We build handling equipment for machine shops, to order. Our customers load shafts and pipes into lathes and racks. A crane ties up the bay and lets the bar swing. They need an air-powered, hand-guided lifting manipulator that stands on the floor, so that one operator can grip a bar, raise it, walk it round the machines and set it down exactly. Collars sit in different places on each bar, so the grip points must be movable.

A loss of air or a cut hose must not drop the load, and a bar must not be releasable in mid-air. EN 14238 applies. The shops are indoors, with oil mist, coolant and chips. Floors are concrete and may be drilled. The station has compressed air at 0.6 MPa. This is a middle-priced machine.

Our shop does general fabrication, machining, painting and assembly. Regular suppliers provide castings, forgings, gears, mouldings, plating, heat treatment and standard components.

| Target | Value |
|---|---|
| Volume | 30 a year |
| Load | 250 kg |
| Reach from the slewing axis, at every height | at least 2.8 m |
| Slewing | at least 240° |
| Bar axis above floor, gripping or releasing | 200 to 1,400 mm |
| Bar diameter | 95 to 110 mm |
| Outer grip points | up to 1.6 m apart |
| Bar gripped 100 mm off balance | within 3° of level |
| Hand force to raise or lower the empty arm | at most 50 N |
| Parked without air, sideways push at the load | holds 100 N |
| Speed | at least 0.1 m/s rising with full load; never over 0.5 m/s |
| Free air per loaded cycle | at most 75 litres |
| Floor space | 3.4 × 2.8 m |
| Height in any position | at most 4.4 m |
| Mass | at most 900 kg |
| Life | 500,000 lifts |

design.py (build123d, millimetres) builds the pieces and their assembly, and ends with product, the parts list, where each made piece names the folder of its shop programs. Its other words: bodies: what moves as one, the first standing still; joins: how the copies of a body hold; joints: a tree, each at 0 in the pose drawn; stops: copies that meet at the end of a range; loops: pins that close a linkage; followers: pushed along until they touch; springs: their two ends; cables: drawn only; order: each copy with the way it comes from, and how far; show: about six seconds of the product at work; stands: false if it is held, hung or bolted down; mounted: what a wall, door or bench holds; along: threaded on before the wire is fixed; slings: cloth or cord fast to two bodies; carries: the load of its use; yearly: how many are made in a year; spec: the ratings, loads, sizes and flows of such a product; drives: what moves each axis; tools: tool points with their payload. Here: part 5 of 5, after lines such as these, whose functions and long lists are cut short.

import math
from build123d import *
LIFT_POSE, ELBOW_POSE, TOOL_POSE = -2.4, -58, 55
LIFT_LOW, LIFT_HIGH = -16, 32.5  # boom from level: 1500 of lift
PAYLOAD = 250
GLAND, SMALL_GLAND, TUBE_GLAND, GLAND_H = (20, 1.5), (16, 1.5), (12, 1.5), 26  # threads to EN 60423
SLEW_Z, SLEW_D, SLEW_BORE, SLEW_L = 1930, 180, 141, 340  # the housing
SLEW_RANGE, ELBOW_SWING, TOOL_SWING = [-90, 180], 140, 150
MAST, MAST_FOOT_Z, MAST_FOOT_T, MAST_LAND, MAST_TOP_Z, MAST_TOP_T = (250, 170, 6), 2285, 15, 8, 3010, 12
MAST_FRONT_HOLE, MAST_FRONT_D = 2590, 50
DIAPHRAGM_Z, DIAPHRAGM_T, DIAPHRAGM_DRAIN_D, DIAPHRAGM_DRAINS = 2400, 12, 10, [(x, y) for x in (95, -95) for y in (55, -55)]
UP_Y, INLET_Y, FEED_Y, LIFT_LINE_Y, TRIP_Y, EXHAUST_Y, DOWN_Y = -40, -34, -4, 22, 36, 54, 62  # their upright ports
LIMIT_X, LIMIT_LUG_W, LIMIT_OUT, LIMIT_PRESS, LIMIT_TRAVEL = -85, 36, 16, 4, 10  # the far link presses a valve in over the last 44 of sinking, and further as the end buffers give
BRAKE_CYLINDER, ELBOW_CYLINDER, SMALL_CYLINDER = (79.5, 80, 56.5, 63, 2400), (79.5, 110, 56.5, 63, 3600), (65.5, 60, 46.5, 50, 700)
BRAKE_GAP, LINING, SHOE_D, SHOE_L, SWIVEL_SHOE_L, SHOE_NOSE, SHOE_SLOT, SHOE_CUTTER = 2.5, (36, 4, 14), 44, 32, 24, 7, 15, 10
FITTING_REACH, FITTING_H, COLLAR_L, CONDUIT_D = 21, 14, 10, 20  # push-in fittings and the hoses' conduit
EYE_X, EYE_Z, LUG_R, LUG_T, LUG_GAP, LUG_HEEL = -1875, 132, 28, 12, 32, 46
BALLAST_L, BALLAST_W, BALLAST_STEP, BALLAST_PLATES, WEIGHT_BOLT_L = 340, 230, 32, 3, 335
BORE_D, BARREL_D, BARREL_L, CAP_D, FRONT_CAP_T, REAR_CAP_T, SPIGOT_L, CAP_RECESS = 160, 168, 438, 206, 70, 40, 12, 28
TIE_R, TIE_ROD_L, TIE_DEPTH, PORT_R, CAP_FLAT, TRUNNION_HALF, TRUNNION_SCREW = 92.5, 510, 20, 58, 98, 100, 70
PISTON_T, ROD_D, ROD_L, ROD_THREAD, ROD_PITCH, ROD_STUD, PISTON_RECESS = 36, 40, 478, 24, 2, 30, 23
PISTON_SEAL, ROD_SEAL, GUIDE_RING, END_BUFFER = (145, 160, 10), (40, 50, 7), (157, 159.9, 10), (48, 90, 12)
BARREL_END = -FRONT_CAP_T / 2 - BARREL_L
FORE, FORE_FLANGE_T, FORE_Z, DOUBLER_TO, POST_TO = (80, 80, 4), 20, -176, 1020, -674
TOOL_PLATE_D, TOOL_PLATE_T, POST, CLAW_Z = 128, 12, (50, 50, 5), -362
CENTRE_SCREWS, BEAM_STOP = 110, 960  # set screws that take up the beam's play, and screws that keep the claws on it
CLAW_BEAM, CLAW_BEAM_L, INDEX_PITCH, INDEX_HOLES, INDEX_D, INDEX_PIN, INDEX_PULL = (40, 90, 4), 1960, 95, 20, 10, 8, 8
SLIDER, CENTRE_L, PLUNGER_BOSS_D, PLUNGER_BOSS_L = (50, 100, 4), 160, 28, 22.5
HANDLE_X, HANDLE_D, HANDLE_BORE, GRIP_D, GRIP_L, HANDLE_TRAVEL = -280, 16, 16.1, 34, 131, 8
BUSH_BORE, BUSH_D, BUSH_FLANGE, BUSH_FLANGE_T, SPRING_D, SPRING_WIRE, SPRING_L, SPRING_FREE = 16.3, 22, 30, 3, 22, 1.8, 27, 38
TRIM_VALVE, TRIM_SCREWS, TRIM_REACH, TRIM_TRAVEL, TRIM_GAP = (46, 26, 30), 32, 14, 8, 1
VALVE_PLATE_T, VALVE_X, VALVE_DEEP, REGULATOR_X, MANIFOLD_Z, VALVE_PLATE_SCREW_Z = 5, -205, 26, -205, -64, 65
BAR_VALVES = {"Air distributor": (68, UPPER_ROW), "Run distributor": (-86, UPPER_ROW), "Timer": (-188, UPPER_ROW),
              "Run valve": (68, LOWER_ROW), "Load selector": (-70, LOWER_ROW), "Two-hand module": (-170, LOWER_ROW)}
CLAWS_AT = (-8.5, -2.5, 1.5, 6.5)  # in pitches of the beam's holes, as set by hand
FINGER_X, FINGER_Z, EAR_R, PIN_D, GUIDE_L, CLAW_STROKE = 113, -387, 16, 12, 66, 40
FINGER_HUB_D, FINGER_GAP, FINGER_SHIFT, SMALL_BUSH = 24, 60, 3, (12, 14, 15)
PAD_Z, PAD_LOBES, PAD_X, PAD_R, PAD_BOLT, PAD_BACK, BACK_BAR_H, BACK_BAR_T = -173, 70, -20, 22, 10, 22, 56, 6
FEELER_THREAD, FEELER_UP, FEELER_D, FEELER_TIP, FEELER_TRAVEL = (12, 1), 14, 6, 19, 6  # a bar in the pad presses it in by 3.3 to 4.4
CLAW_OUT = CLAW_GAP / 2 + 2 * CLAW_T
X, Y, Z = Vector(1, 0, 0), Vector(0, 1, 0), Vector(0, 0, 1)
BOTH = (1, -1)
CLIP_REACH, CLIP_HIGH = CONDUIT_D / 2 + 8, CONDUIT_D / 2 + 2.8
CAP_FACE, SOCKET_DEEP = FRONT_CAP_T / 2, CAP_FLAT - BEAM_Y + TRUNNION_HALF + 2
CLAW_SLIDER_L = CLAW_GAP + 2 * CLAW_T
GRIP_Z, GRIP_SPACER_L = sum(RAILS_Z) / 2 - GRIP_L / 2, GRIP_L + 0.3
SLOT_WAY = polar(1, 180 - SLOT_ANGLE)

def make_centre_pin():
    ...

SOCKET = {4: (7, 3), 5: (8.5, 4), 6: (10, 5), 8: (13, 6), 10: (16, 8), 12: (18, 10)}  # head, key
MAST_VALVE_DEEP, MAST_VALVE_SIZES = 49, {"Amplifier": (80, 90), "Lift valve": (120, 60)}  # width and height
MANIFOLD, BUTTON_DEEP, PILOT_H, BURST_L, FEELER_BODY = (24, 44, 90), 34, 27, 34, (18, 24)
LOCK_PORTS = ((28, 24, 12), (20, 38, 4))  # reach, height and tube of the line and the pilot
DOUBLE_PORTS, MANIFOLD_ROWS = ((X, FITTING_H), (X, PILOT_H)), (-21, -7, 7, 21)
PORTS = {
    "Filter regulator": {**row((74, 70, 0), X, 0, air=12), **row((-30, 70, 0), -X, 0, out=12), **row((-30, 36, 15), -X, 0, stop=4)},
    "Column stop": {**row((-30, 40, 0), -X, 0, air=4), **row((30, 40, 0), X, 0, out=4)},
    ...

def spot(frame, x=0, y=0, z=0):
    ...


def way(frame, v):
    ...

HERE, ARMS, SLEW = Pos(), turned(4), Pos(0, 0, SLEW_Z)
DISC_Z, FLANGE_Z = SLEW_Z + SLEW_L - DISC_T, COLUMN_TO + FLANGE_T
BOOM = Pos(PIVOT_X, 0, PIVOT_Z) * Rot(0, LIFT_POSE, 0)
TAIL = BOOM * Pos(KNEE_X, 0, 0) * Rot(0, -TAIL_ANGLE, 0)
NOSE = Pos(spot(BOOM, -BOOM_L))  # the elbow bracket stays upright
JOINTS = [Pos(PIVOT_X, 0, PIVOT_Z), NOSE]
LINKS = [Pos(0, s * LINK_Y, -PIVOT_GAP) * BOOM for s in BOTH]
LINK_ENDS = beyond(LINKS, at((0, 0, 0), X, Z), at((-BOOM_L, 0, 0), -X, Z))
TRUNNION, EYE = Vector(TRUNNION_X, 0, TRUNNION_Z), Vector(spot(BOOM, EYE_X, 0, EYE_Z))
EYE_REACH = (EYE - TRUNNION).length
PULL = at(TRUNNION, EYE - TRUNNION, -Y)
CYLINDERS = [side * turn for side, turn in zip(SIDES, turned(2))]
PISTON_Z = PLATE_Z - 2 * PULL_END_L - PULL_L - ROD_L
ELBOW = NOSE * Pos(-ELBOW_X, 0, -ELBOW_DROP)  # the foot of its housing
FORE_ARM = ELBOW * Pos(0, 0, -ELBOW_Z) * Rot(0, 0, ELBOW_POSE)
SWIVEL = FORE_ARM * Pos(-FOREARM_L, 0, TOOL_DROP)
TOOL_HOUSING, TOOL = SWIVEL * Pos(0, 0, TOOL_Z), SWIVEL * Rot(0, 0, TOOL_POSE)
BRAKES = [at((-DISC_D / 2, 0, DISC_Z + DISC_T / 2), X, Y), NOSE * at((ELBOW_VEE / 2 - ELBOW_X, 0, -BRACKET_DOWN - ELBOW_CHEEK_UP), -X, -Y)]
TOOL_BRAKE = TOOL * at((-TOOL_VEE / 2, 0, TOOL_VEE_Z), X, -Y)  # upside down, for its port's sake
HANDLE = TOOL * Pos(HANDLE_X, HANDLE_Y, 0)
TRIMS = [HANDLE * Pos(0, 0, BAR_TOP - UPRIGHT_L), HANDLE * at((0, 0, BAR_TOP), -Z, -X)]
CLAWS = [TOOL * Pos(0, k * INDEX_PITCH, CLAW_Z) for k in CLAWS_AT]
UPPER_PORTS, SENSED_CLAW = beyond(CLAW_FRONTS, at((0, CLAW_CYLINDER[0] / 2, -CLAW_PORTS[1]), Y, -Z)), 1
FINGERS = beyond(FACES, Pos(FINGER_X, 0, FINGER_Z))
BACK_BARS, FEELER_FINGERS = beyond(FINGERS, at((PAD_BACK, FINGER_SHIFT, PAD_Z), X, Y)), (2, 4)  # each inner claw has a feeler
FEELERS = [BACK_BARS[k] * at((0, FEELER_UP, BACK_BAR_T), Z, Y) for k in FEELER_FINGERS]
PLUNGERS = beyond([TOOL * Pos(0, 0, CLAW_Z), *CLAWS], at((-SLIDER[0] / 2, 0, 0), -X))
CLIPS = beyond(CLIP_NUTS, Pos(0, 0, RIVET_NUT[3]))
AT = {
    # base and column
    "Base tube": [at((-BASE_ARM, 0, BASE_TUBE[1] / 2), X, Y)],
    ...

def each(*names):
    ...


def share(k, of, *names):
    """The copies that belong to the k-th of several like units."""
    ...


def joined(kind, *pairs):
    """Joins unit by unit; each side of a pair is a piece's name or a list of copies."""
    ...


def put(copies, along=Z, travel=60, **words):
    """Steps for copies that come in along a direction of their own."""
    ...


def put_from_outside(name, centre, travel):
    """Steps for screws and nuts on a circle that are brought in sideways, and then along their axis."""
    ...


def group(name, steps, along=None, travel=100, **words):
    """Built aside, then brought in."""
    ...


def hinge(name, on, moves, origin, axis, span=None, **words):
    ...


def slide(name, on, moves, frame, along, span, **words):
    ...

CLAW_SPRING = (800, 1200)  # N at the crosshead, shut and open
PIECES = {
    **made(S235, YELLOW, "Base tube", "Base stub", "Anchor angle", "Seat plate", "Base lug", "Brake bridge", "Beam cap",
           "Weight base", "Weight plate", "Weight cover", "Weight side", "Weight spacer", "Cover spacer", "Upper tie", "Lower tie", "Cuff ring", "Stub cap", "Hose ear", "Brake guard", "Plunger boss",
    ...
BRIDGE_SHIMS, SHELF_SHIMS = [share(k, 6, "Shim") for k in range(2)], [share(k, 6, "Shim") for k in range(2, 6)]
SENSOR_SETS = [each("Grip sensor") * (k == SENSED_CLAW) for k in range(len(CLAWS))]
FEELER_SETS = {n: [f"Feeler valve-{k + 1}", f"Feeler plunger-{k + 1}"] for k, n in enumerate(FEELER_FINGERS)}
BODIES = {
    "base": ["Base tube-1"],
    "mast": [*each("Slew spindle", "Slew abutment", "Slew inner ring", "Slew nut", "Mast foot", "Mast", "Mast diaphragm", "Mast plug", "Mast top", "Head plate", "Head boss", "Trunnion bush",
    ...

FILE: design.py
JOINS = [
    # MAG fillets of a throat of 0.7 x the thinner wall, all round; full butt welds at the mitres.
    # On the side away from what is fitted afterwards only: column flanges, slew spindle, stop ear, finger hubs and back bars. The ballast is stitched, and the weight spacers are dressed flush.
    *joined("weld", ("Base stub", "Base tube"), (each("Anchor angle")[::2], "Base tube"), (each("Anchor angle")[1::2], "Base stub"), (each("Seat plate")[::2], "Base tube"),
            (each("Seat plate")[1::2], "Base stub"), ("Packing", "Base tube"), ("Packing", ["Long outrigger-1", "Outrigger-3"]), (each("Outrigger")[:2], "Base stub"), ("Base lug", "Base tube"),
            ("Brace", "Column"), ("Column cap", "Column"), ("Column diaphragm", "Column"), ("Foot plate", "Brace"), (["Column flange-1"], "Column"),
            (["Column flange-2"], "Slew housing"), ("Slew rib", "Slew housing"), ("Slew rib", ["Column flange-2"]), ("Slew disc", "Slew housing"), ("Slew stop", "Slew housing"),
            ("Slew spindle", "Mast foot"), ("Mast", "Mast foot"), ("Mast diaphragm", "Mast"), ("Mast top", "Mast"), ("Head plate", "Mast top"), ("Head boss", "Head plate"), ("Limit lug", "Mast"), ("Slew cheek", "Mast"),
            ("Slew cheek", "Cheek tie"), ("Slew cheek", "Cheek lid"), ("Cheek lid", "Mast"), *[(each("Nut plate")[k::2], [beam]) for k, beam in enumerate(each("Boom beam"))],
            ("Pivot boss", ["Mast-1", "Elbow bracket-1"]), ("Link axle", ["Mast-1", "Elbow bracket-1"]),
            ("Tail beam", "Boom beam"), *[("Cross tube", [beam]) for beam in each("Boom beam")], *[("Tail tube", [beam]) for beam in each("Tail beam")],
            ("Beam cap", each("Boom beam", "Tail beam")), ("Lug", "Boom beam"), *[(each("Weight spacer")[k::2], [beam]) for k, beam in enumerate(each("Tail beam"))],
            ("Weight plate", each("Weight base", "Weight plate")[:-1]), ("Cover spacer", "Weight base"), ("Weight cover", "Weight base"), ("Weight side", "Weight cover"),
            ("Link plug", "Link tube"), ("Pull end", "Pull tube"), ("Cuff ring", "End plate"),
            ("Bracket lid", "Elbow bracket"), ("Elbow gusset", "Elbow bracket"), ("Elbow gusset", "Elbow housing"), ("Elbow web", "Elbow housing"), ("Elbow web", "Elbow bracket"),
            ("Elbow cheek", ["Bracket lid-2"]), ("Stub cap", "Forearm stub"), ("Forearm", "Forearm stub"), ("Doubler", "Forearm stub"), ("Doubler", "Forearm"), ("Drop post", "Forearm"),
            ("Stop post", "Doubler"), ("Post flange", "Drop post"), ("Hose ear", "Drop post"), ("Stop ear", "Tool housing"), ("Swivel bridge", "Tool plate"), ("Swivel stop", "Tool plate"),
            ("Tool post", "Tool plate"), ("Centre slider", "Tool post"), ("Weld nut", "Centre slider"), ("Plunger boss", each("Centre slider", "Claw slider")), ("Handle arm", "Tool post"),
            ("Handle drop", "Handle arm"), ("Handle bar", "Handle drop"), ("Handle upright", "Handle bar"), ("Handle rail", "Handle upright"), ("Hand guard", "Handle upright"),
            ("Hand guard", "Handle rail"), ("Hand rest", "Handle bar"), ("Button panel", "Handle upright"), ("Button tab", "Handle bar"), ("Valve plate", "Handle arm"),
            ("Claw strap", "Claw slider"), ("Claw wing", "Claw strap"), ("Finger plate", "Finger hub"), ("Finger plate", "Back bar")),
    *joined("press", ("Slew outer ring", "Slew housing"), ("Slew inner ring", "Slew spindle"), ("Slew seal", "Slew housing"), ("Slew spindle", "Mast diaphragm"),
            ("Elbow outer ring", "Elbow housing"), ("Elbow inner ring", "Elbow spindle"), ("Elbow seal", "Elbow housing"), ("Elbow cap", "Elbow housing"),
            ("Tool outer ring", "Tool housing"), ("Tool inner ring", "Tool spindle"), ("Tool seal", "Tool housing"),
            ("Pivot outer ring", "Pivot housing"), ("Pivot inner ring", "Pivot axle"), ("Trunnion bush", "Head boss"), ("Rod bush", "Front cap"), ("Rod wiper", "Front cap"),
            ("Finger bush", "Finger hub"), ("Handle bush", "Handle rail"), ("Grip pin", "Handle shaft"), ("Grip pin", "Grip")),
    *joined("press", ("Piston seal", "Piston")),  # stretched over the piston into its groove
    *joined("crimp", ("Rivet nut", each("Elbow bracket", "Doubler", "Forearm", "Handle drop", "Handle drop", "Cross tube"))),
    *joined("glue", ("Brake lining", each("Brake shoe", "Swivel shoe")), ("Pivot axle", "Pivot boss"), ("Slew abutment", "Slew spindle"), ("Elbow abutment", "Elbow spindle"),
            (each("End buffer")[::2], "Front cap"), (each("End buffer")[1::2], "Rear cap")),
    *joined("snap", ("Eye circlip", "Eye pin"), ("Finger clip", "Finger pin"), ("Centre clip", "Centre pin")),
    *joined("press", *[(name, each("Far sleeve", "Near sleeve")) for name in ("Barrel", "Cuff ring")]),  # the elastic cuffs are 4% under size, and drawn as stretched on
]


def bearing_steps(name, copies, travel=60):
    """Both rings of a bearing go in together, from its open side."""
    return [{**put([f"{name} outer ring-{k}"], Z, travel)[0], "put": [f"{name} outer ring-{k}", f"{name} inner ring-{k}"]} for k in copies]


def shoe_steps(k):
    """A shoe gets its linings, and is screwed into its cylinder's rod."""
    return group(f"shoe {k + 1}", [{"put": [each("Brake shoe", "Swivel shoe")[k]]}, *put(share(k, 3, "Brake lining"), Z, 20)], way([*BRAKES, TOOL_BRAKE][k], Z), 60)


def brake_steps(k):
    def of(*names):
        return share(k, 2, *names)

    name = ("Brake", "Elbow")[k]
    return [*group(f"brake {k + 1}", [{"put": each(f"{name} cylinder", f"{name} rod")}, *put(of("Brake bridge")), *put(each(f"{name} screw"), Z, 130), *shoe_steps(k), *put([f"Brake fitting-{k + 1}"])],
                   way(BRAKES[k], -Z), 120), *put(BRIDGE_SHIMS[k], -X, 90), *put(of("Bridge screw"))]


def pivot_steps(k):
    def of(*names):
        return share(k, 2, *names)

    return [*put(of("Pivot axle"), Z, 420), *put(of("Pivot spacer"), Z, 130), *put(of("Pivot housing")), *put(of("Housing screw")),
            *bearing_steps("Pivot", (2 * k + 1, 2 * k + 2)), *put(of("Pivot cap")), *put(of("Pivot bolt"))]


def beam_steps(k):
    return [{"put": [f"Boom beam-{k + 1}"]}, *put(each("Nut plate")[k::2]), *put([f"Tail beam-{k + 1}"])]


def link_steps(k):
    ends = [step for n in (2 * k + 1, 2 * k + 2) for step in
            group(f"link end {n}", [{"put": [f"Link eye-{n}", f"Link ball-{n}"]}, *put([f"Link nut-{n}"], -Z)], way(LINK_ENDS[n - 1], Z))]
    return group(f"link {k + 1}", [{"put": [f"Link tube-{k + 1}"]}, *put(share(k, 2, "Link plug"), -Z), *ends], Y * BOTH[k], 80)


def cylinder_steps(k):
    def of(*names):
        return share(k, 2, *names)

    forward = Vector(way(PULL, Z))
    piston = [{"put": of("Piston rod")}, *put(of("Stud ring"), -Z), *put(of("Piston"), -Z), *put(of("Piston nut")), *put(of("Piston seal"), -Z), *put(of("Guide ring"), -Z)]
    pull = [{"put": of("Pull tube")}, *put(of("Pull end"), -Z)]
    eye = [{"put": of("Lift eye", "Lift ball")}, *put(of("Lift nut"), -Z), *group(f"end plate {k + 1}", [{"put": of("End plate")}, *put(of("Cuff ring"))], -forward)]
    steps = [{"put": of("Front cap")}, *put(of("Rod bush"), -Z), *put(of("Rod seal"), -Z), *put(of("Rod wiper")), *put(of("Cap ring"), -Z), *put(of("End buffer")[:1]),
             *group(f"piston {k + 1}", piston, -forward, 680), *put(of("Barrel"), -Z, 440),
             *group(f"rear cap {k + 1}", [{"put": of("Rear cap")}, *put(of("End buffer")[1:]), *put(of("Silencer"))], -forward), *put(of("Tie rod"), -Z, 520), *put(of("Tie nut")),
             *put(of("Burst valve")), *put(of("Lock valve")), *put([each("Load sensor", "Overload sensor")[k]]), *group(f"pull rod {k + 1}", pull, forward), *group(f"eye {k + 1}", eye, forward)]
    return [*put(of("Trunnion spacer"), -Z, 100), *group(f"cylinder {k + 1}", steps, Y * BOTH[k], 200, turn={"at": list(TRUNNION), "axis": list(Y), "angle": 12})]


def plunger_steps(k):
    return [{**put([f"Plunger body-{k}"])[0], "put": [f"Plunger body-{k}", f"Plunger knob-{k}"]}]


def claw_steps(k):
    def of(*names):
        return share(k, 4, *names)

    drive = [{"put": of("Claw cylinder", "Claw rod")}, *put(of("Claw shelf"), -Z, 130), *put(of("Cylinder screw")), *put(of("Crosshead"), -Z), *put(of("Claw valve")),
             *put(SENSOR_SETS[k]), *put(of("Hold valve"))]
    steps = [{"put": of("Claw slider")}, *put([f"Plunger boss-{k + 2}"]), *put(of("Claw strap")), *put(of("Claw wing"), -Y, 220),
             *group(f"claw drive {k + 1}", drive, way(TOOL, X), 200), *put(SHELF_SHIMS[k], X, 80), *put(of("Shelf screw"))]
    for n in (2 * k, 2 * k + 1):
        hub, plates, bushes, bar, pad, bolt, nut = [share(n, 8, name) for name in ("Finger hub", "Finger plate", "Finger bush", "Back bar", "Pad", "Pad bolt", "Pad nut")]
        feeler = [{"put": FEELER_SETS[n], "from": list(way(FINGERS[n], X)), "travel": 90}] if n in FEELER_SETS else []
        steps += group(f"finger {n + 1}", [{"put": hub}, *put(plates[:1], -Z), *put(bar), *put(plates[1:]), *put(bushes, -Z), *put(pad, -X), *put(bolt, Z, 90), *put(nut), *feeler], way(FINGERS[n], X), 200)
    steps += [*put(of("Finger pin"), Z, 110), *put(of("Centre pin"), Z, 120), *put(of("Finger clip", "Centre clip"), -X, 30)]
    return [*group(f"claw {k + 1}", steps, way(TOOL, Y * math.copysign(1, CLAWS_AT[k])), CLAW_BEAM_L / 2 + CLAW_SLIDER_L - abs(CLAWS_AT[k]) * INDEX_PITCH), *plunger_steps(k + 2)]


def tool_steps():
    frame = [{"put": ["Tool post-1"]}, *put("Tool plate"), *put("Swivel bridge", Y), *put("Swivel stop", Y), *put("Centre slider", -Y), *put(["Plunger boss-1"]), *put("Weld nut"), *put("Handle arm"),
             *put("Handle drop", -X), *put("Handle bar", -X), *put("Handle upright", -Y), *put("Handle rail"), *put("Hand guard", -Y, 180), *put("Hand rest", -Y), *put("Button panel", X), *put("Button tab", -Y),
             *put("Valve plate")]
    brake = [{"put": ["Swivel cylinder-1", "Swivel rod-1"]}, *shoe_steps(2), *put(["Brake fitting-3"]), *put("Brake guard", -Y, 90)]
    housing = [{"put": ["Tool housing-1"]}, *put("Stop ear", X), *bearing_steps("Tool", [1]), *put("Tool seal", -Z)]
    return [*group("tool frame", frame), *put("Tool spindle", Z, 100), *put_from_outside("Hub screw", TOOL.position, 40), *group("tool housing", housing, Z, 140), *bearing_steps("Tool", [2]), *put("Tool nut"),
            *group("swivel brake", brake, way(TOOL, -X), 70), *put("Guard screw", Z, 80), *put("Joint buffer", Z, 20),
            *put("Handle bush"), *group("grip", [{"put": ["Grip-1"]}, *put(["Handle spring-1"]), *put(["Handle spring-2"], -Z)], way(TOOL, -Y)), *put("Handle shaft", Z, 400), *put("Grip pin"),
            *[{"put": share(k, 2, "Trim valve", "Trim plunger"), "from": list(way(TOOL, -Y)), "travel": 60} for k in range(2)], *put("Trim screw"),
            *put("Grip nut", -X), *put("Grip spacer", -Z), *put("Fixed grip", -Z, 140), *put("Grip washer"), *put("Grip bolt", Z, 170), *put(each("Push button", "Release button", "Stop button")),
            *put("Valve plate screw", Z, 20), *put(each("Valve block", *BAR_VALVES), Z, 30), *put(each("Valve screw")[2:], Z, 35),
            *put("Regulator", Y), *put("Regulator screw"), *put("Manifold", X), *put("Manifold screw"), *put("Claw beam", Z, CLAW_BEAM_L / 2 + CENTRE_L), *plunger_steps(1), *put("Beam screw"),
            *[step for k in (1, 2, 0, 3) for step in claw_steps(k)], *put("End screw")]


ORDER = [
    *group("base", [{"put": ["Base tube-1"]}, *put("Base stub"), *put("Anchor angle", X), *put("Seat plate"), *put("Base lug"), *put("Packing", X), *put("Long outrigger", -Y), *put("Outrigger", -Y)]),
    *group("column", [{"put": ["Column-1"]}, *put("Column diaphragm", -Z, 220), *put("Column cap", -Z), *put("Brace", X - Z), *put("Foot plate", -Z), *put(["Column flange-1"])], Z), *put("Foot bolt"),
    *put(each("Filter regulator", "Column stop"), Y), *put("Filter screw"), *put(each("Gland", "Tube gland")),
    *group("slewing head", [
        *group("slew housing", [{"put": ["Slew housing-1"]}, *put(["Column flange-2"], -Z, 220), *put("Slew rib", X), *put("Slew stop", X + Y), *put("Slew disc")]),
        *bearing_steps("Slew", [2]), *put("Slew seal", -Z), *put("Grease nipple"), *put("Stop buffer", Z, 20),
        *group("mast", [{"put": ["Mast-1"]}, *put("Mast diaphragm", -Z, 130), *group("mast foot", [{"put": ["Mast foot-1"]}, *put("Slew spindle", -Z, 140)], -Z, 130),
                        *put("Mast top"), *put("Head plate", Y), *put("Head boss"), *put(["Pivot boss-1"], Z, 200),
                        *put(["Link axle-1"], Z, 260), *put("Slew cheek", X), *put("Cheek lid", -Z), *put("Cheek tie", -Z), *put("Limit lug", Y), *put("Trunnion bush"),
                        *put("Slew abutment", Z, 380)], Z, 400),
        *bearing_steps("Slew", [1]), *put("Slew nut")], Z, 240),
    *put_from_outside("Flange bolt", SLEW.position, 70), *put_from_outside("Flange nut", SLEW.position, 25), *brake_steps(0),
    *group("amplifier", [{"put": ["Amplifier-1"]}, *put("Trip valve"), *put(["Exhaust throttle-1"])], X),
    *group("lift valve", [{"put": ["Lift valve-1"]}, *put("Inlet throttle"), *put("Check valve"), *put("Back-pressure valve"), *put(["Exhaust throttle-2"])], X), *put("Amplifier screw"),
    *put("Pilot distributor"), *put(each("Valve screw")[:2]), {"put": each("Limit valve", "Limit plunger"), "from": list(-Z), "travel": 30},
    *put("Mast plug"), *put("Front grommet", Z, 20), *put("Rear grommet", Z, 20),
    *group("boom", [*beam_steps(0), *put("Cross tube"), *put("Tail tube"), *group("near beam", beam_steps(1), -Y), *put("Beam cap"), *put("Lug", Y),
                    *put("Weight spacer", Z, 130)], Z, 700),
    *pivot_steps(0),
    *group("elbow bracket", [{"put": ["Elbow bracket-1"]}, *put(["Bracket lid-3"], -Z, 160), *put(["Pivot boss-2"], Z, 200), *put(["Link axle-2"], Z, 260),
                             *put(each("Bracket lid")[:2]), *put("Elbow cheek", -Y), *put("Elbow housing", -X),
                             *put(share(0, 2, "Elbow web"), Z, 160), *put(share(1, 2, "Elbow web")), *put("Elbow gusset", -X), *bearing_steps("Elbow", [1]), *put("Elbow seal", -Z)], -Z, 160),
    *pivot_steps(1), *link_steps(0), *link_steps(1), *put("Link washer"), *put("Link screw"),
    *put("Trunnion", Z, 160), *cylinder_steps(0), *cylinder_steps(1), *put("Trunnion screw"), *put("Eye pin", Z, 80), *put("Eye circlip", -X, 30),
    *put("Upper tie", -Z, 20), *put("Lower tie", -Z, 20), *put("Tie bolt", Z, 30), *put("Plate bolt", Z, 20),
    {"put": each("Far sleeve", "Near sleeve"), "in_place": "opened"},
    *group("forearm", [{"put": ["Forearm stub-1"]}, *put("Stub cap"), *put("Forearm"), *group("doubler", [{"put": ["Doubler-1"]}, *put("Stop post", Z, 90)], way(FORE_ARM, -X)), *put("Drop post", -Z),
                       *put("Post flange", -Z), *put("Hose ear"), *put("Union"), *put("Elbow spindle"), *put("Drum screw"), *put("Elbow abutment", Z, 180)], -Z, 220),
    *bearing_steps("Elbow", [2]), *put("Elbow nut"), *put("Elbow cap"), *put("Cap plug"), *brake_steps(1), *put("Elbow buffer", Z, 20),
    *group("tool", tool_steps(), -Z), *put_from_outside("Post screw", SWIVEL.position, 40), *put("Rivet nut"), *put("Hose clip"), *put("Clip screw"),
    *group("counterweight", [{"put": ["Weight base-1"]}, *[step for plate in each("Weight plate") for step in put([plate])], *put("Cover spacer"),
                             *put("Weight cover", -Y, 180), *put("Weight side", -Z)], way(TAIL, Z)),
    *put("Weight washer"), *put("Weight bolt", Z, WEIGHT_BOLT_L), *put("Weight nut"),
]


def stroke_at(lift):
    """The pistons' travel from the pose when the boom stands at this angle from level."""
    return (Vector(spot(JOINTS[0] * Rot(0, lift, 0), EYE_X, 0, EYE_Z)) - TRUNNION).length - EYE_REACH


LIFT_RANGE = [LIFT_LOW - LIFT_POSE, LIFT_HIGH - LIFT_POSE]
ELBOW_RANGE = [-ELBOW_SWING - ELBOW_POSE, ELBOW_SWING - ELBOW_POSE]
TOOL_RANGE = [-TOOL_SWING - TOOL_POSE, TOOL_SWING - TOOL_POSE]
STROKE = [BARREL_END + SPIGOT_L + END_BUFFER[2] + PISTON_T - PISTON_Z, -CAP_FACE - SPIGOT_L - END_BUFFER[2] - PISTON_Z]
PRESSURE = 0.6  # MPa
LIFT_PULL = PRESSURE * 2 * math.pi / 4 * (BORE_D ** 2 - ROD_D ** 2)
# A claw slides along the beam until it meets an end screw, its neighbour's centre pin or the centre slider.
STATIONS = [k * INDEX_PITCH for k in CLAWS_AT]
OUTERMOST, NEAREST, INNERMOST = BEAM_STOP - SOCKET[4][0] / 2 - CLAW_OUT, make_centre_pin().bounding_box().size.Z, CENTRE_L / 2 + CLAW_OUT
STATION_ENDS = [(-OUTERMOST, STATIONS[1] - NEAREST), (STATIONS[0] + NEAREST, -INNERMOST), (INNERMOST, STATIONS[3] - NEAREST), (STATIONS[2] + NEAREST, OUTERMOST)]
CLAW_JOINTS, TRIM_JOINTS = [f"claw {k + 1}" for k in range(4)], ("lower plunger", "upper plunger")


# ================================================================ hoses
BODY_OF = {copy: body for body, copies in BODIES.items() for copy in copies}
BLUE = "#2f55b4 plastic"
# The seven tubes between mast and handle: diameter, place in their bundle, the gland that takes them into the doubler, and their place in it
BUNDLE = {"air": (8, (-4.4, 0), 0, (0, 0)), "run": (6, (3.3, 4.3), 1, (0, 2)), "stop": (4, (-2, 6.2), 1, (0, -3)),
          "pilot": (4, (2.1, -1.5), 2, (2, 2)), "down": (4, (6.4, -0.3), 2, (-2, 2)), "up": (4, (2.5, -6), 2, (-2, -2)), "landed": (4, (-2, -6.2), 2, (2, -2))}
CONDUIT_FROM = 640


def on(body, frame, *points):
    """Stations of a hose on one body: (x, y, z), and the way that it runs there if that is set."""
    return [(body, Vector(spot(frame, *p[:3])), Vector(way(frame, p[3])) if len(p) > 3 else None) for p in points]


def headed(stations):
    """Where no way is set, a hose runs as its neighbouring stations lead it."""
    found = []
    for k, (body, point, heading) in enumerate(stations):
        if heading is None:
            before, after = point - stations[k - 1][1], stations[k + 1][1] - point
            heading = before / before.length ** 2 + after / after.length ** 2
        found.append((body, point, heading.normalized()))
    return found


def hose(d, *stations, finish="black plastic"):
    return {"d": d, "finish": finish, "through": [[body, list(point), list(heading)] for body, point, heading in headed(stations)]}


def backward(stations):
    return [(body, point, heading and -heading) for body, point, heading in stations[::-1]]


def port(name, key, number=1):
    """Out of a unit's push-in socket."""
    root, along, _ = PORTS[name][key]
    return on(BODY_OF.get(f"{name}-{number}", "base"), AT[name][number - 1], (*(root + along * COLLAR_L), along))


def elbow(name, number, upper=False, s=1):
    """Out of a swivelling fitting; s = -1 on its far side."""
    return on(BODY_OF[f"{name}-{number}"], AT[name][number - 1], (s * FITTING_REACH, 0, PILOT_H if upper else FITTING_H, s * X))


def lock_port(k, pilot):
    return on("barrels", AT["Lock valve"][k], (LOCK_PORTS[pilot][0], 0, LOCK_PORTS[pilot][1], X))


def clipped(k, heading, *along, u=0, v=0):
    """Through a clip, at these places along it."""
    return on(BODY_OF[f"Hose clip-{k + 1}"], CLIPS[k], *[(CLIP_REACH + u, y, CLIP_HIGH + v, heading) for y in along])


def into_column(gland, x, *via):
    """In through a gland, and up the column and the slew spindle."""
    return [*on("base", AT[gland][0], (0, 0, GLAND_H, -Z), (0, 0, -10, -Z)), *on("base", HERE, *via), *on("mast", HERE, (x, 0, SLEW_Z - 40, Z), (x, 0, DIAPHRAGM_Z + 20, Z))]


def bundled(key):
    """One tube beside the bundle's centre line."""
    (u, v), side, found = BUNDLE[key][1], Y, []
    for body, point, heading in headed(BUNDLE_WAY):
        side = (side - heading * side.dot(heading)).normalized()
        found.append((body, point + side * u + heading.cross(side) * v, heading))
    return found

def into_doubler(key, over, inside):
    """Over to a gland, down through it and along the inside, with no joint on the way."""
    _, (u, v), k, aside = BUNDLE[key]
    return [*on("forearm", FORE_ARM, *over), *on("forearm", AT["Union"][k], (*aside, GLAND_H, -Z), (*aside, -10, -Z)), *on("forearm", FORE_ARM, *inside, (-CONDUIT_FROM, u, FORE_Z + FORE[0] + v, -X))]


def conduit_end(key):
    u, v = BUNDLE[key][1]
    return clipped(4, -Y, -15, u=u, v=v)


def mast_tube(d, start, end, *via):
    return hose(d, *start, *on("mast", HERE, *via), *backward(end))


def cylinder_tube(d, start, end, y, rise, back, front):
    """Up the mast's back, forward beside the head plate, and round to a front cap."""
    top = MAST_TOP_Z + rise
    return hose(d, *start, *on("mast", HERE, *back, (MAST[0] / 2 + MAST_VALVE_DEEP / 2, y, MAST_TOP_Z - 45, Z), (80, y, top, -X), (-MAST[0] / 2, y, top, -X)), *on("barrels", PULL, *front), *backward(end))


def handle_tube(d, start, end, *via):
    return hose(d, *start, *on("tool", TOOL, *via), *backward(end))


def slack_loop(k, x, z):
    """From the tool post out to a claw, long enough for the far end of its travel."""
    y, far = STATIONS[k], max(STATION_ENDS[k], key=abs)
    s, tip = math.copysign(1, y), (y + far) / 2
    return on("tool", TOOL, (x, tip / 2, z + 15), (x, tip - s * 30, z - 70), (x, tip + s * 30, z - 170), (x, y + s * 60, CLAW_Z + 80))


def claw_line(k, closing):
    """To a claw's hold valve: the line that closes the claw, or the one that opens it."""
    s, outer = math.copysign(1, STATIONS[k]), k in (0, 3)
    z, side = MANIFOLD_Z + MANIFOLD_ROWS[2 * outer + closing], 60 + 8 * closing + 16 * outer
    return hose(6, *on("tool", TOOL, (POST[0] / 2 + MANIFOLD[0] - 8, s * (MANIFOLD[1] / 2 + COLLAR_L), z, s * Y)), *slack_loop(k, side, z), *backward(elbow("Hold valve", k + 1, closing)))


def claw_link(k, closing):
    """On from the hold valve to the valve in the lower port, where line and pilot change places."""
    start, end = elbow("Hold valve", k + 1, closing, -1), elbow("Claw valve", k + 1, not closing)
    return hose(6, *start, (start[0][0], (start[0][1] + end[0][1]) / 2 + Vector(way(TOOL, Y)) * (12 * closing - 6), None), *backward(end))


def down_finger(n, key):
    """Down the back of a finger to its feeler."""
    k, aside = FEELER_FINGERS[n] // 2, 6 * (key == "out")
    return [*on(f"carriage {k + 1}", CLAWS[k], (FINGER_X + 42 + aside, FINGER_SHIFT, FINGER_Z - 10)), *backward(port("Feeler valve", key, n + 1))]


def feeler_line(n, key):
    """From the tool post out to a feeler."""
    k, aside = FEELER_FINGERS[n] // 2, 6 * (key == "out")
    return [*slack_loop(k, 102 + aside, MANIFOLD_Z - 50), *on(f"carriage {k + 1}", CLAWS[k], (110 + aside, 0, -60)), *down_finger(n, key)]


# The bundle: a slack loop from the mast up to the boom, over the cross tubes, a bow down to the bracket's clip, and a loop under the elbow to the doubler's
BUNDLE_WAY = [*on("mast", HERE, (-MAST[0] / 2, 0, MAST_FRONT_HOLE, -X), (-225, 0, 2540), (-300, 0, 2600), (-270, 0, 2700), (-268, 0, 2780)), *[station for k in (8, 7, 6, 5) for station in clipped(k, Y, -45, 45)],
              *on("bracket", NOSE, (205, 4, 30), (190, 30, -80), (100, 60, -140)), *clipped(0, -Y, 30, -20), *on("bracket", NOSE, (90, 85, -430)),
              *on("forearm", FORE_ARM, (61, 110, -316), (-103, 70, -372), (-228, 56, -300)), *clipped(1, Y, -40, 30)]

# Service unit -> slew spindle -> check valve -> inlet throttle -> lift valve and amplifier: tube 12. "Air" branches off ahead of the check valve, to its distributor at the handle.
# Lift line: lift valve -> lock valve -> air fuse -> rod side of each cylinder; the other side breathes through its silencer. An air fuse shuts its cylinder if the line bursts.
# The inlet throttle limits rising to 0.38 m/s (0.13 with 250 kg), and the exhaust throttles sinking to 0.25 m/s.
#
# "Stop": service unit -> stop on the column -> stop at the handle -> pilot of the run valve, which turns "air" into "run" only over 5.2 bar; 250 kg needs 5.0 at most.
# "Run" lifts the three brakes off, opens both lock valves, and feeds the grip buttons, the claws' closing valve and both trim valves.
# Either stop, a cut tube or a sagging supply vents it: the brakes come on, the lock valves shut, and the claws stay where they are. When it comes back, nothing moves.
#
# The load selector has a detent, and stays empty or loaded without air.
# Empty: selector -> regulator -> "pilot" -> amplifier -> trip valve -> lift line. The arm floats at 2.0 bar, and is moved by hand.
# Loaded: the selector vents "pilot" and the trip valve shuts. The load hangs on the air that the lift valve's closed centre traps, whatever it weighs; no pressure is preset.
# The sliding grip presses a trim valve, whose pressure opens the lift valve as far as the grip is moved.
# "Up": "run" -> grip sensor -> both feelers -> upper trim valve -> selector, which it sets to loaded -> overload sensor -> lift valve.
# The grip sensor opens once all four claws have stopped closing and their upper chambers are empty, and the feelers if a bar lies in them.
# "Down": selector, while loaded -> lower trim valve -> lift valve. The back-pressure valve keeps 1.4 bar in the cylinders, so that the arm never lies on the bar with its whole weight.
#
# Closing: both grip buttons -> two-hand module -> closing valve in the valve block -> manifold -> lower ports. It lasts only while both buttons are held.
# Each port of a claw has a check valve that the other line opens: with both lines vented the claw stands still, and its spring keeps a bar gripped.
# "Landed": "run" -> limit valve, open unless the arm is at its low stop -> load sensor, open under 1.7 bar -> timer -> release button -> selector, which it sets back to empty.
# The empty arm alone needs 2.0 bar, so 1.7 means that the bar lies and bears 240 N of the tool too.
# Opening: "air" -> selector, while empty -> release button -> opening valve in the valve block -> manifold -> upper ports. So claws that have lifted nothing open with a stop struck, too.
#
CABLES = [
    # up the column
    hose(12, *on("base", HERE, (1700, 300, 6, -X), (700, 420, 6, -X), (300, 330, 240), (190, 200, 820)), *backward(port("Filter regulator", "air")), finish=BLUE),
    hose(12, *port("Filter regulator", "out"), *on("base", HERE, (-118, 214, 1041)), *into_column("Gland", -5, (-3, -15, 1557)),
         *on("mast", HERE, (0, -3, 2450), (138, -18, 2565), (142, -33, 2667)), *backward(port("Check valve", "air")), finish=BLUE),
    hose(4, *port("Filter regulator", "stop"), *on("base", HERE, (-82, 137, 1093), (-82, 138, 1172)), *backward(port("Column stop", "air")), finish=BLUE),
    # on the mast
    mast_tube(12, port("Lift valve", "feed"), port("Amplifier", "feed")),
    mast_tube(16, port("Trip valve", "out"), port("Lift valve", "floating")),
    mast_tube(4, port("Amplifier", "trip"), port("Trip valve", "pilot"), (200, 35, 2712), (200, 34, 2730)),
    mast_tube(4, port("Pilot distributor", "limit"), port("Limit valve", "air"), (185, 68, 2416), (139, 93, 2386)),
    # to the lift cylinders
    cylinder_tube(12, port("Lift valve", "far"), lock_port(0, 0), LIFT_LINE_Y, 28, [], [(14, -63, 232), (25, 100, 198), (34, 61, 109)]),
    cylinder_tube(12, port("Lift valve", "near"), lock_port(1, 0), -LIFT_LINE_Y, 28, [], [(-21, -26, 184), (-23, 25, 162), (22, 40, 105)]),
    cylinder_tube(4, port("Pilot distributor", "far"), lock_port(0, 1), 33, 22, [(130, 69, 2614), (141, 65, 2754), (183, 31, 2857)], [(-8, -34, 98), (-17, -35, 88)]),
    cylinder_tube(4, port("Pilot distributor", "near"), lock_port(1, 1), -33, 22, [(139, -33, 2590), (136, -57, 2866), (138, -46, 2924)], [(13, -35, 110), (25, -37, 97)]),
    cylinder_tube(4, port("Limit valve", "out"), port("Load sensor", "air"), -UP_Y, 20, [(36, 126, 2371), (147, 67, 2534), (179, 37, 2885)], [(27, -14, 98)]),
    cylinder_tube(4, port("Lift valve", "up"), port("Overload sensor", "out"), UP_Y, 20, [], [(-9, -39, 124), (2, -37, 113)]),
    # from the mast to the handle
    hose(8, *port("Check valve", "handle"), *on("mast", HERE, (155, -26, 2660), (118, 0, 2548), (-24, -9, 2567)), *bundled("air"), *into_doubler("air", [(-310, 18, 16)], [(-537, -15, -112)])),
    hose(4, *port("Column stop", "out"), *on("base", HERE, (53, 157, 1375)), *into_column("Tube gland", 9, (3, 37, 1575)), *on("mast", HERE, (-41, 23, 2542)),
         *bundled("stop"), *into_doubler("stop", [(-384, -14, -3)], [(-461, -18, -95)])),
    hose(4, *port("Amplifier", "pilot"), *on("mast", HERE, (132, 12, 2563), (-1, -8, 2591)), *bundled("pilot"), *into_doubler("pilot", [(-475, 4, -17)], [(-482, 6, -91)])),
    hose(4, *port("Lift valve", "down"), *on("mast", HERE, (131, 78, 2731), (122, 27, 2526), (89, 7, 2514)), *bundled("down"), *into_doubler("down", [(-477, 20, -2)], [(-506, 19, -94)])),
    hose(4, *port("Overload sensor", "air"), *on("barrels", PULL, (68, 16, 94), (56, -1, 112)), *on("boom", BOOM, (-365, 3, 114)),
         *bundled("up")[5:], *into_doubler("up", [(-474, 10, 14)], [(-577, 14, -112)])),
    hose(4, *port("Load sensor", "out"), *on("barrels", PULL, (-40, -37, 104), (-29, -56, 117)), *on("boom", BOOM, (-370, -6, 96)),
         *bundled("landed")[5:], *into_doubler("landed", [(-279, 52, -45)], [(-481, -5, -97)])),
    hose(6, *port("Pilot distributor", "run"), *on("mast", HERE, (194, 2, 2461), (148, -26, 2510), (1, 1, 2545), (-MAST[0] / 2, 0, MAST_FRONT_HOLE - 14, -X), (-228, 19, 2430), (-252, 10, 2217)), *backward(elbow("Brake fitting", 1))),
    hose(6, *elbow("Brake fitting", 1, True), *on("mast", HERE, (-326, 15, 2384), (-276, 9, 2717)), *bundled("run")[4:-6], *on("bracket", NOSE, (90, 74, -332), (95, 58, -390), (80, 40, -446)), *backward(elbow("Brake fitting", 2))),
    hose(6, *elbow("Brake fitting", 2, True), *on("bracket", NOSE, (71, -2, -593), (53, 0, -663)), *bundled("run")[-5:], *into_doubler("run", [(-314, 55, -28)], [(-587, 1, -97)])),
    hose(CONDUIT_D, *on("forearm", FORE_ARM, (-CONDUIT_FROM, 0, FORE_Z + FORE[0], -X), (-970, 0, FORE_Z + FORE[0] + 6, -X),
                        (-1079, -50, -130), (-1117, -61, -377), (-1309, -61, -520), (-1431, -60, -457), (-1414, -64, -324), (-1421, -68, -165), (-1482, -30, -116)),
         *clipped(2, -Y, 10, -50), *on("forearm", FORE_ARM, (-1714, -15, -201), (-1693, -42, -560)), *clipped(3, -Y, 40, -15), *on("tool", TOOL, (-378, 19, 12), (-377, -19, -48)), *clipped(4, -Y, 15, -15), finish="black rubber"),
    # at the handle: air, stop and run
    handle_tube(8, conduit_end("air"), port("Air distributor", "air"), (-261, -27, -86), (-251, 29, -110)),
    handle_tube(8, port("Air distributor", "run"), port("Run valve", "air"), (-279, 82, -140), (-269, 70, -156), (-277, 56, -173)),
    handle_tube(4, conduit_end("stop"), port("Stop button", "air"), (-279, -63, -256), (-281, -67, -280)),
    handle_tube(4, port("Stop button", "out"), port("Run valve", "pilot"), (-292, -34, -324), (-280, 18, -252)),
    handle_tube(8, port("Run valve", "out"), port("Run distributor", "run"), (-264, 66, -172), (-256, 44, -164)),
    handle_tube(6, port("Run distributor", "brakes"), elbow("Brake fitting", 3), (-257, -81, -110), (-229, -71, -53), (-208, -57, 19)),
    handle_tube(6, conduit_end("run"), elbow("Brake fitting", 3, True), (-250, -54, -50), (-203, -52, 47)),
    # floating, lifting and lowering
    handle_tube(4, port("Air distributor", "selector"), port("Load selector", "air"), (-270, -5, -156), (-271, -13, -159)),
    handle_tube(4, port("Run distributor", "selector"), port("Load selector", "run"), (-273, -86, -154)),
    handle_tube(4, port("Load selector", "empty"), port("Regulator", "air"), (-253, -24, -166), (-243, -11, -156)),
    handle_tube(4, port("Regulator", "out"), conduit_end("pilot"), (-201, 13, -104)),
    hose(4, *port("Run distributor", "grip"), *on("tool", TOOL, (-183, -103, -127), (-40, -153, -115), (74, -206, -104)), *slack_loop(SENSED_CLAW, 96, MANIFOLD_Z - 50), *backward(port("Grip sensor", "air"))),
    hose(4, *port("Grip sensor", "out"), *on(f"carriage {SENSED_CLAW + 1}", CLAWS[SENSED_CLAW], (80, -15, -198)), *down_finger(0, "air")),
    hose(4, *backward(feeler_line(0, "out")), *feeler_line(1, "air")),
    hose(4, *port("Trim valve", "air", 2), *on("tool", TOOL, (-197, -119, -133), (-3, 44, -117), (101, 141, -100)), *feeler_line(1, "out")),
    handle_tube(4, port("Trim valve", "out", 2), port("Load selector", "set"), (-271, -175, -148), (-270, -142, -161)),
    handle_tube(4, port("Load selector", "up"), conduit_end("up"), (-229, -42, -122), (-248, -24, -79)),
    handle_tube(4, port("Load selector", "loaded"), port("Trim valve", "air", 1), (-263, -130, -315), (-269, -166, -417)),
    handle_tube(4, port("Trim valve", "out", 1), conduit_end("down"), (-232, -122, -336), (-226, -101, -284)),
    # closing and opening
    handle_tube(4, port("Run distributor", "near"), port("Push button", "air", 1), (-254, -154, -205), (-260, -172, -261)),
    handle_tube(4, port("Run distributor", "far"), port("Push button", "air", 2), (-264, -22, -166), (-278, 31, -207)),
    handle_tube(4, port("Push button", "out", 1), port("Two-hand module", "near"), (-273, -194, -302), (-270, -193, -285)),
    handle_tube(4, port("Push button", "out", 2), port("Two-hand module", "far"), (-269, -37, -210), (-264, -87, -199)),
    handle_tube(4, port("Two-hand module", "out"), port("Valve block", "shut"), (-256, -121, -156), (-233, -50, -80)),
    handle_tube(6, port("Run distributor", "claws"), port("Valve block", "run"), (-236, -69, -100)),
    handle_tube(6, port("Air distributor", "claws"), port("Valve block", "air"), (-253, 31, -120), (-228, -2, -97)),
    handle_tube(4, conduit_end("landed"), port("Timer", "air"), (-260, -25, -96), (-256, -120, -133)),
    handle_tube(4, port("Timer", "out"), port("Release button", "landed"), (-264, -187, -220), (-268, -181, -261)),
    handle_tube(4, port("Release button", "reset"), port("Load selector", "reset"), (-271, -118, -300), (-265, -98, -248)),
    handle_tube(4, port("Load selector", "free"), port("Release button", "free"), (-259, -107, -253), (-261, -124, -284)),
    handle_tube(4, port("Release button", "open"), port("Valve block", "open"), (-273, -117, -314), (-235, -68, -150)),
    handle_tube(6, port("Valve block", "closing"), port("Manifold", "closing"), (-92, -47, -135), (21, -30, -164)),
    handle_tube(6, port("Valve block", "opening"), port("Manifold", "opening"), (-39, -48, -145), (18, -31, -155)),
    # claws
    *[tube_to(k, closing) for k in range(len(CLAWS)) for closing in (1, 0) for tube_to in (claw_line, claw_link)],
]

product = {
    "name": "Pneumatic pantograph manipulator, 250 kg",
    "yearly": 30,
    "pieces": PIECES,
    "bodies": BODIES,
    "joins": JOINS,
    "joints": [
        hinge("slew", "base", "mast", (0, 0, DISC_Z), Z, SLEW_RANGE),
        hinge("lift", "mast", "boom", JOINTS[0].position, Y, LIFT_RANGE),
        hinge("level", "boom", "bracket", NOSE.position, Y),
        *[hinge(f"link {k + 1}", "mast", f"link {k + 1}", LINKS[k].position, Y) for k in range(2)],
        hinge("trunnion", "mast", "barrels", TRUNNION, Y),
        slide("stroke", "barrels", "pistons", PULL, Z, STROKE),
        hinge("elbow", "bracket", "forearm", ELBOW.position, Z, ELBOW_RANGE),
        hinge("swivel", "forearm", "tool", SWIVEL.position, Z, TOOL_RANGE),
        slide("trim", "tool", "handle", HANDLE, Z, [-HANDLE_TRAVEL, HANDLE_TRAVEL]),
        *[slide(name, "tool", name, valve, Z, [-TRIM_TRAVEL, 0]) for name, valve in zip(TRIM_JOINTS, TRIMS)],
        slide("limit plunger", "mast", "limit plunger", AT["Limit valve"][0], Z, [0, LIMIT_TRAVEL]),
        slide("slew brake", "mast", "slew shoe", BRAKES[0], Z, [0, BRAKE_GAP]),
        slide("elbow brake", "bracket", "elbow shoe", BRAKES[1], Z, [0, BRAKE_GAP]),
        slide("swivel brake", "tool", "swivel shoe", TOOL_BRAKE, Z, [0, BRAKE_GAP]),
        *[slide(f"station {k + 1}", "tool", f"carriage {k + 1}", CLAWS[k], Y, [end - STATIONS[k] for end in ends], after={f"knob {k + 1}": INDEX_PULL},
                holds_by=[f"Plunger knob-{k + 2}", "Claw beam-1"]) for k, ends in enumerate(STATION_ENDS)],
        *[slide(f"knob {k + 1}", f"carriage {k + 1}", f"knob {k + 1}", plunger, Z, [0, INDEX_PULL]) for k, plunger in enumerate(PLUNGERS[1:])],
        *[slide(name, f"carriage {k + 1}", f"crosshead {k + 1}", CLAWS[k], Z, [0, CLAW_STROKE]) for k, name in enumerate(CLAW_JOINTS)],
        *[hinge(f"finger {k + 1}", f"carriage {k // 2 + 1}", f"finger {k + 1}", finger.position, way(finger, Y)) for k, finger in enumerate(FINGERS)],
        *[slide(f"feeler {k + 1}", f"finger {n + 1}", f"feeler {k + 1}", FEELERS[k], Z, [0, FEELER_TRAVEL], holds_by="load") for k, n in enumerate(FEELER_FINGERS)],
    ],
    "stops": [
        *[{"joint": "slew", "at": angle, "between": pair} for angle, pair in zip(SLEW_RANGE, (["Slew cheek-1", "Stop buffer-2"], ["Slew cheek-2", "Stop buffer-1"]))],
        *[{"joint": "elbow", "at": angle, "between": ["Stop post-1", buffer]} for angle, buffer in zip(ELBOW_RANGE, each("Elbow buffer")[::-1])],
        *[{"joint": "swivel", "at": angle, "between": ["Stop ear-1", buffer]} for angle, buffer in zip(TOOL_RANGE, each("Joint buffer"))],
        *[{"joint": "stroke", "at": end, "between": ["Piston-1", buffer]} for end, buffer in zip(STROKE, share(0, 2, "End buffer")[::-1])],
        *[{"joint": "trim", "at": s * HANDLE_TRAVEL, "between": ["Grip-1", bush]} for s, bush in zip(BOTH, each("Handle bush"))],
    ],
    "loops": [
        *[{"between": [f"link {k + 1}", "bracket"], "at": list(LINK_ENDS[2 * k + 1].position), "axis": list(Y)} for k in range(2)],
        {"between": ["pistons", "boom"], "at": list(EYE), "axis": list(Y)},
        *[{"type": "slot", "between": [f"finger {k + 1}", f"crosshead {k // 2 + 1}"], "at": list(spot(finger, -FINGER_X)), "axis": list(way(finger, Y)), "along": list(way(finger, (SLOT_WAY.X, 0, SLOT_WAY.Y)))}
          for k, finger in enumerate(FINGERS)],
    ],
    "followers": [*[{"joint": name, "between": [plunger, "Handle shaft-1"], "toward": 1} for name, plunger in zip(TRIM_JOINTS, each("Trim plunger"))],
                  {"joint": "limit plunger", "between": ["Limit plunger-1", "Link tube-1"], "toward": -1}],
    "springs": [{"copy": "Handle spring-1", "from": ["tool", list(spot(HANDLE, 0, 0, GRIP_Z + GRIP_L + SPRING_L))], "to": ["handle", list(spot(HANDLE, 0, 0, GRIP_Z + GRIP_L))]},
                {"copy": "Handle spring-2", "from": ["tool", list(spot(HANDLE, 0, 0, GRIP_Z - SPRING_L))], "to": ["handle", list(spot(HANDLE, 0, 0, GRIP_Z))]}],
    "slings": [[sleeve, "barrels", "pistons"] for sleeve in each("Far sleeve", "Near sleeve")],
    "cables": CABLES,
    "drives": [
        {"joint": "stroke", "by": ["Barrel-1", "Piston-1"], "rated": round(LIFT_PULL), "peak": round(LIFT_PULL), "speed": 90, "brake": True},
        *[{"joint": name, "by": share(k, 4, "Claw cylinder", "Claw rod"), "rated": 1680, "peak": 1680 + CLAW_SPRING[0], "speed": 40} for k, name in enumerate(CLAW_JOINTS)],
        *[{"joint": joint, "by": each(f"{name} cylinder", f"{name} rod"), "rated": size[4], "peak": size[4], "speed": 20}
          for joint, name, size in (("slew brake", "Brake", BRAKE_CYLINDER), ("elbow brake", "Elbow", ELBOW_CYLINDER))],
        {"joint": "swivel brake", "by": ["Swivel cylinder-1", "Swivel rod-1"], "rated": SMALL_CYLINDER[4], "peak": SMALL_CYLINDER[4], "speed": 20},
    ],
    "tools": [{"on": "Claw beam-1", "at": list(spot(TOOL, 0, 0, CLAW_Z + FINGER_Z + PAD_Z)), "payload_kg": PAYLOAD}],  # the load lies in the eight pads
    "order": ORDER,
    "show": [
        {"move": {"stroke": stroke_at(LIFT_LOW)}, "seconds": 1.2},
        {"move": {name: CLAW_STROKE for name in CLAW_JOINTS}, "seconds": 0.6},
        {"move": {"stroke": stroke_at(24)}, "seconds": 1.5},
        {"move": {"slew": 60, "elbow": 90, "swivel": -120}, "seconds": 2},
        {"move": {"stroke": stroke_at(-10)}, "seconds": 1.2},
        {"move": {name: 0 for name in CLAW_JOINTS}, "seconds": 0.6},
    ],
    "carries": [{"on": ["Claw beam-1"], "newtons": round(PAYLOAD * 9.81)}],  # it reaches the beam through the four claws
    "spec": {"grams": 690000,
             "flows": [{"of": "air", "bar": 10 * PRESSURE, "in": list(spot(valve, 24, 0, 24)), "out": list(spot(cylinder, 0, PORT_R, -CAP_FACE - SPIGOT_L + 2)), "bore": 8}
                       for valve, cylinder in zip(AT["Lock valve"], CYLINDERS)]},
    "stands": False,
    "mounted": each("Anchor angle"),  # by eight M16 floor anchors, which the installer sets
}
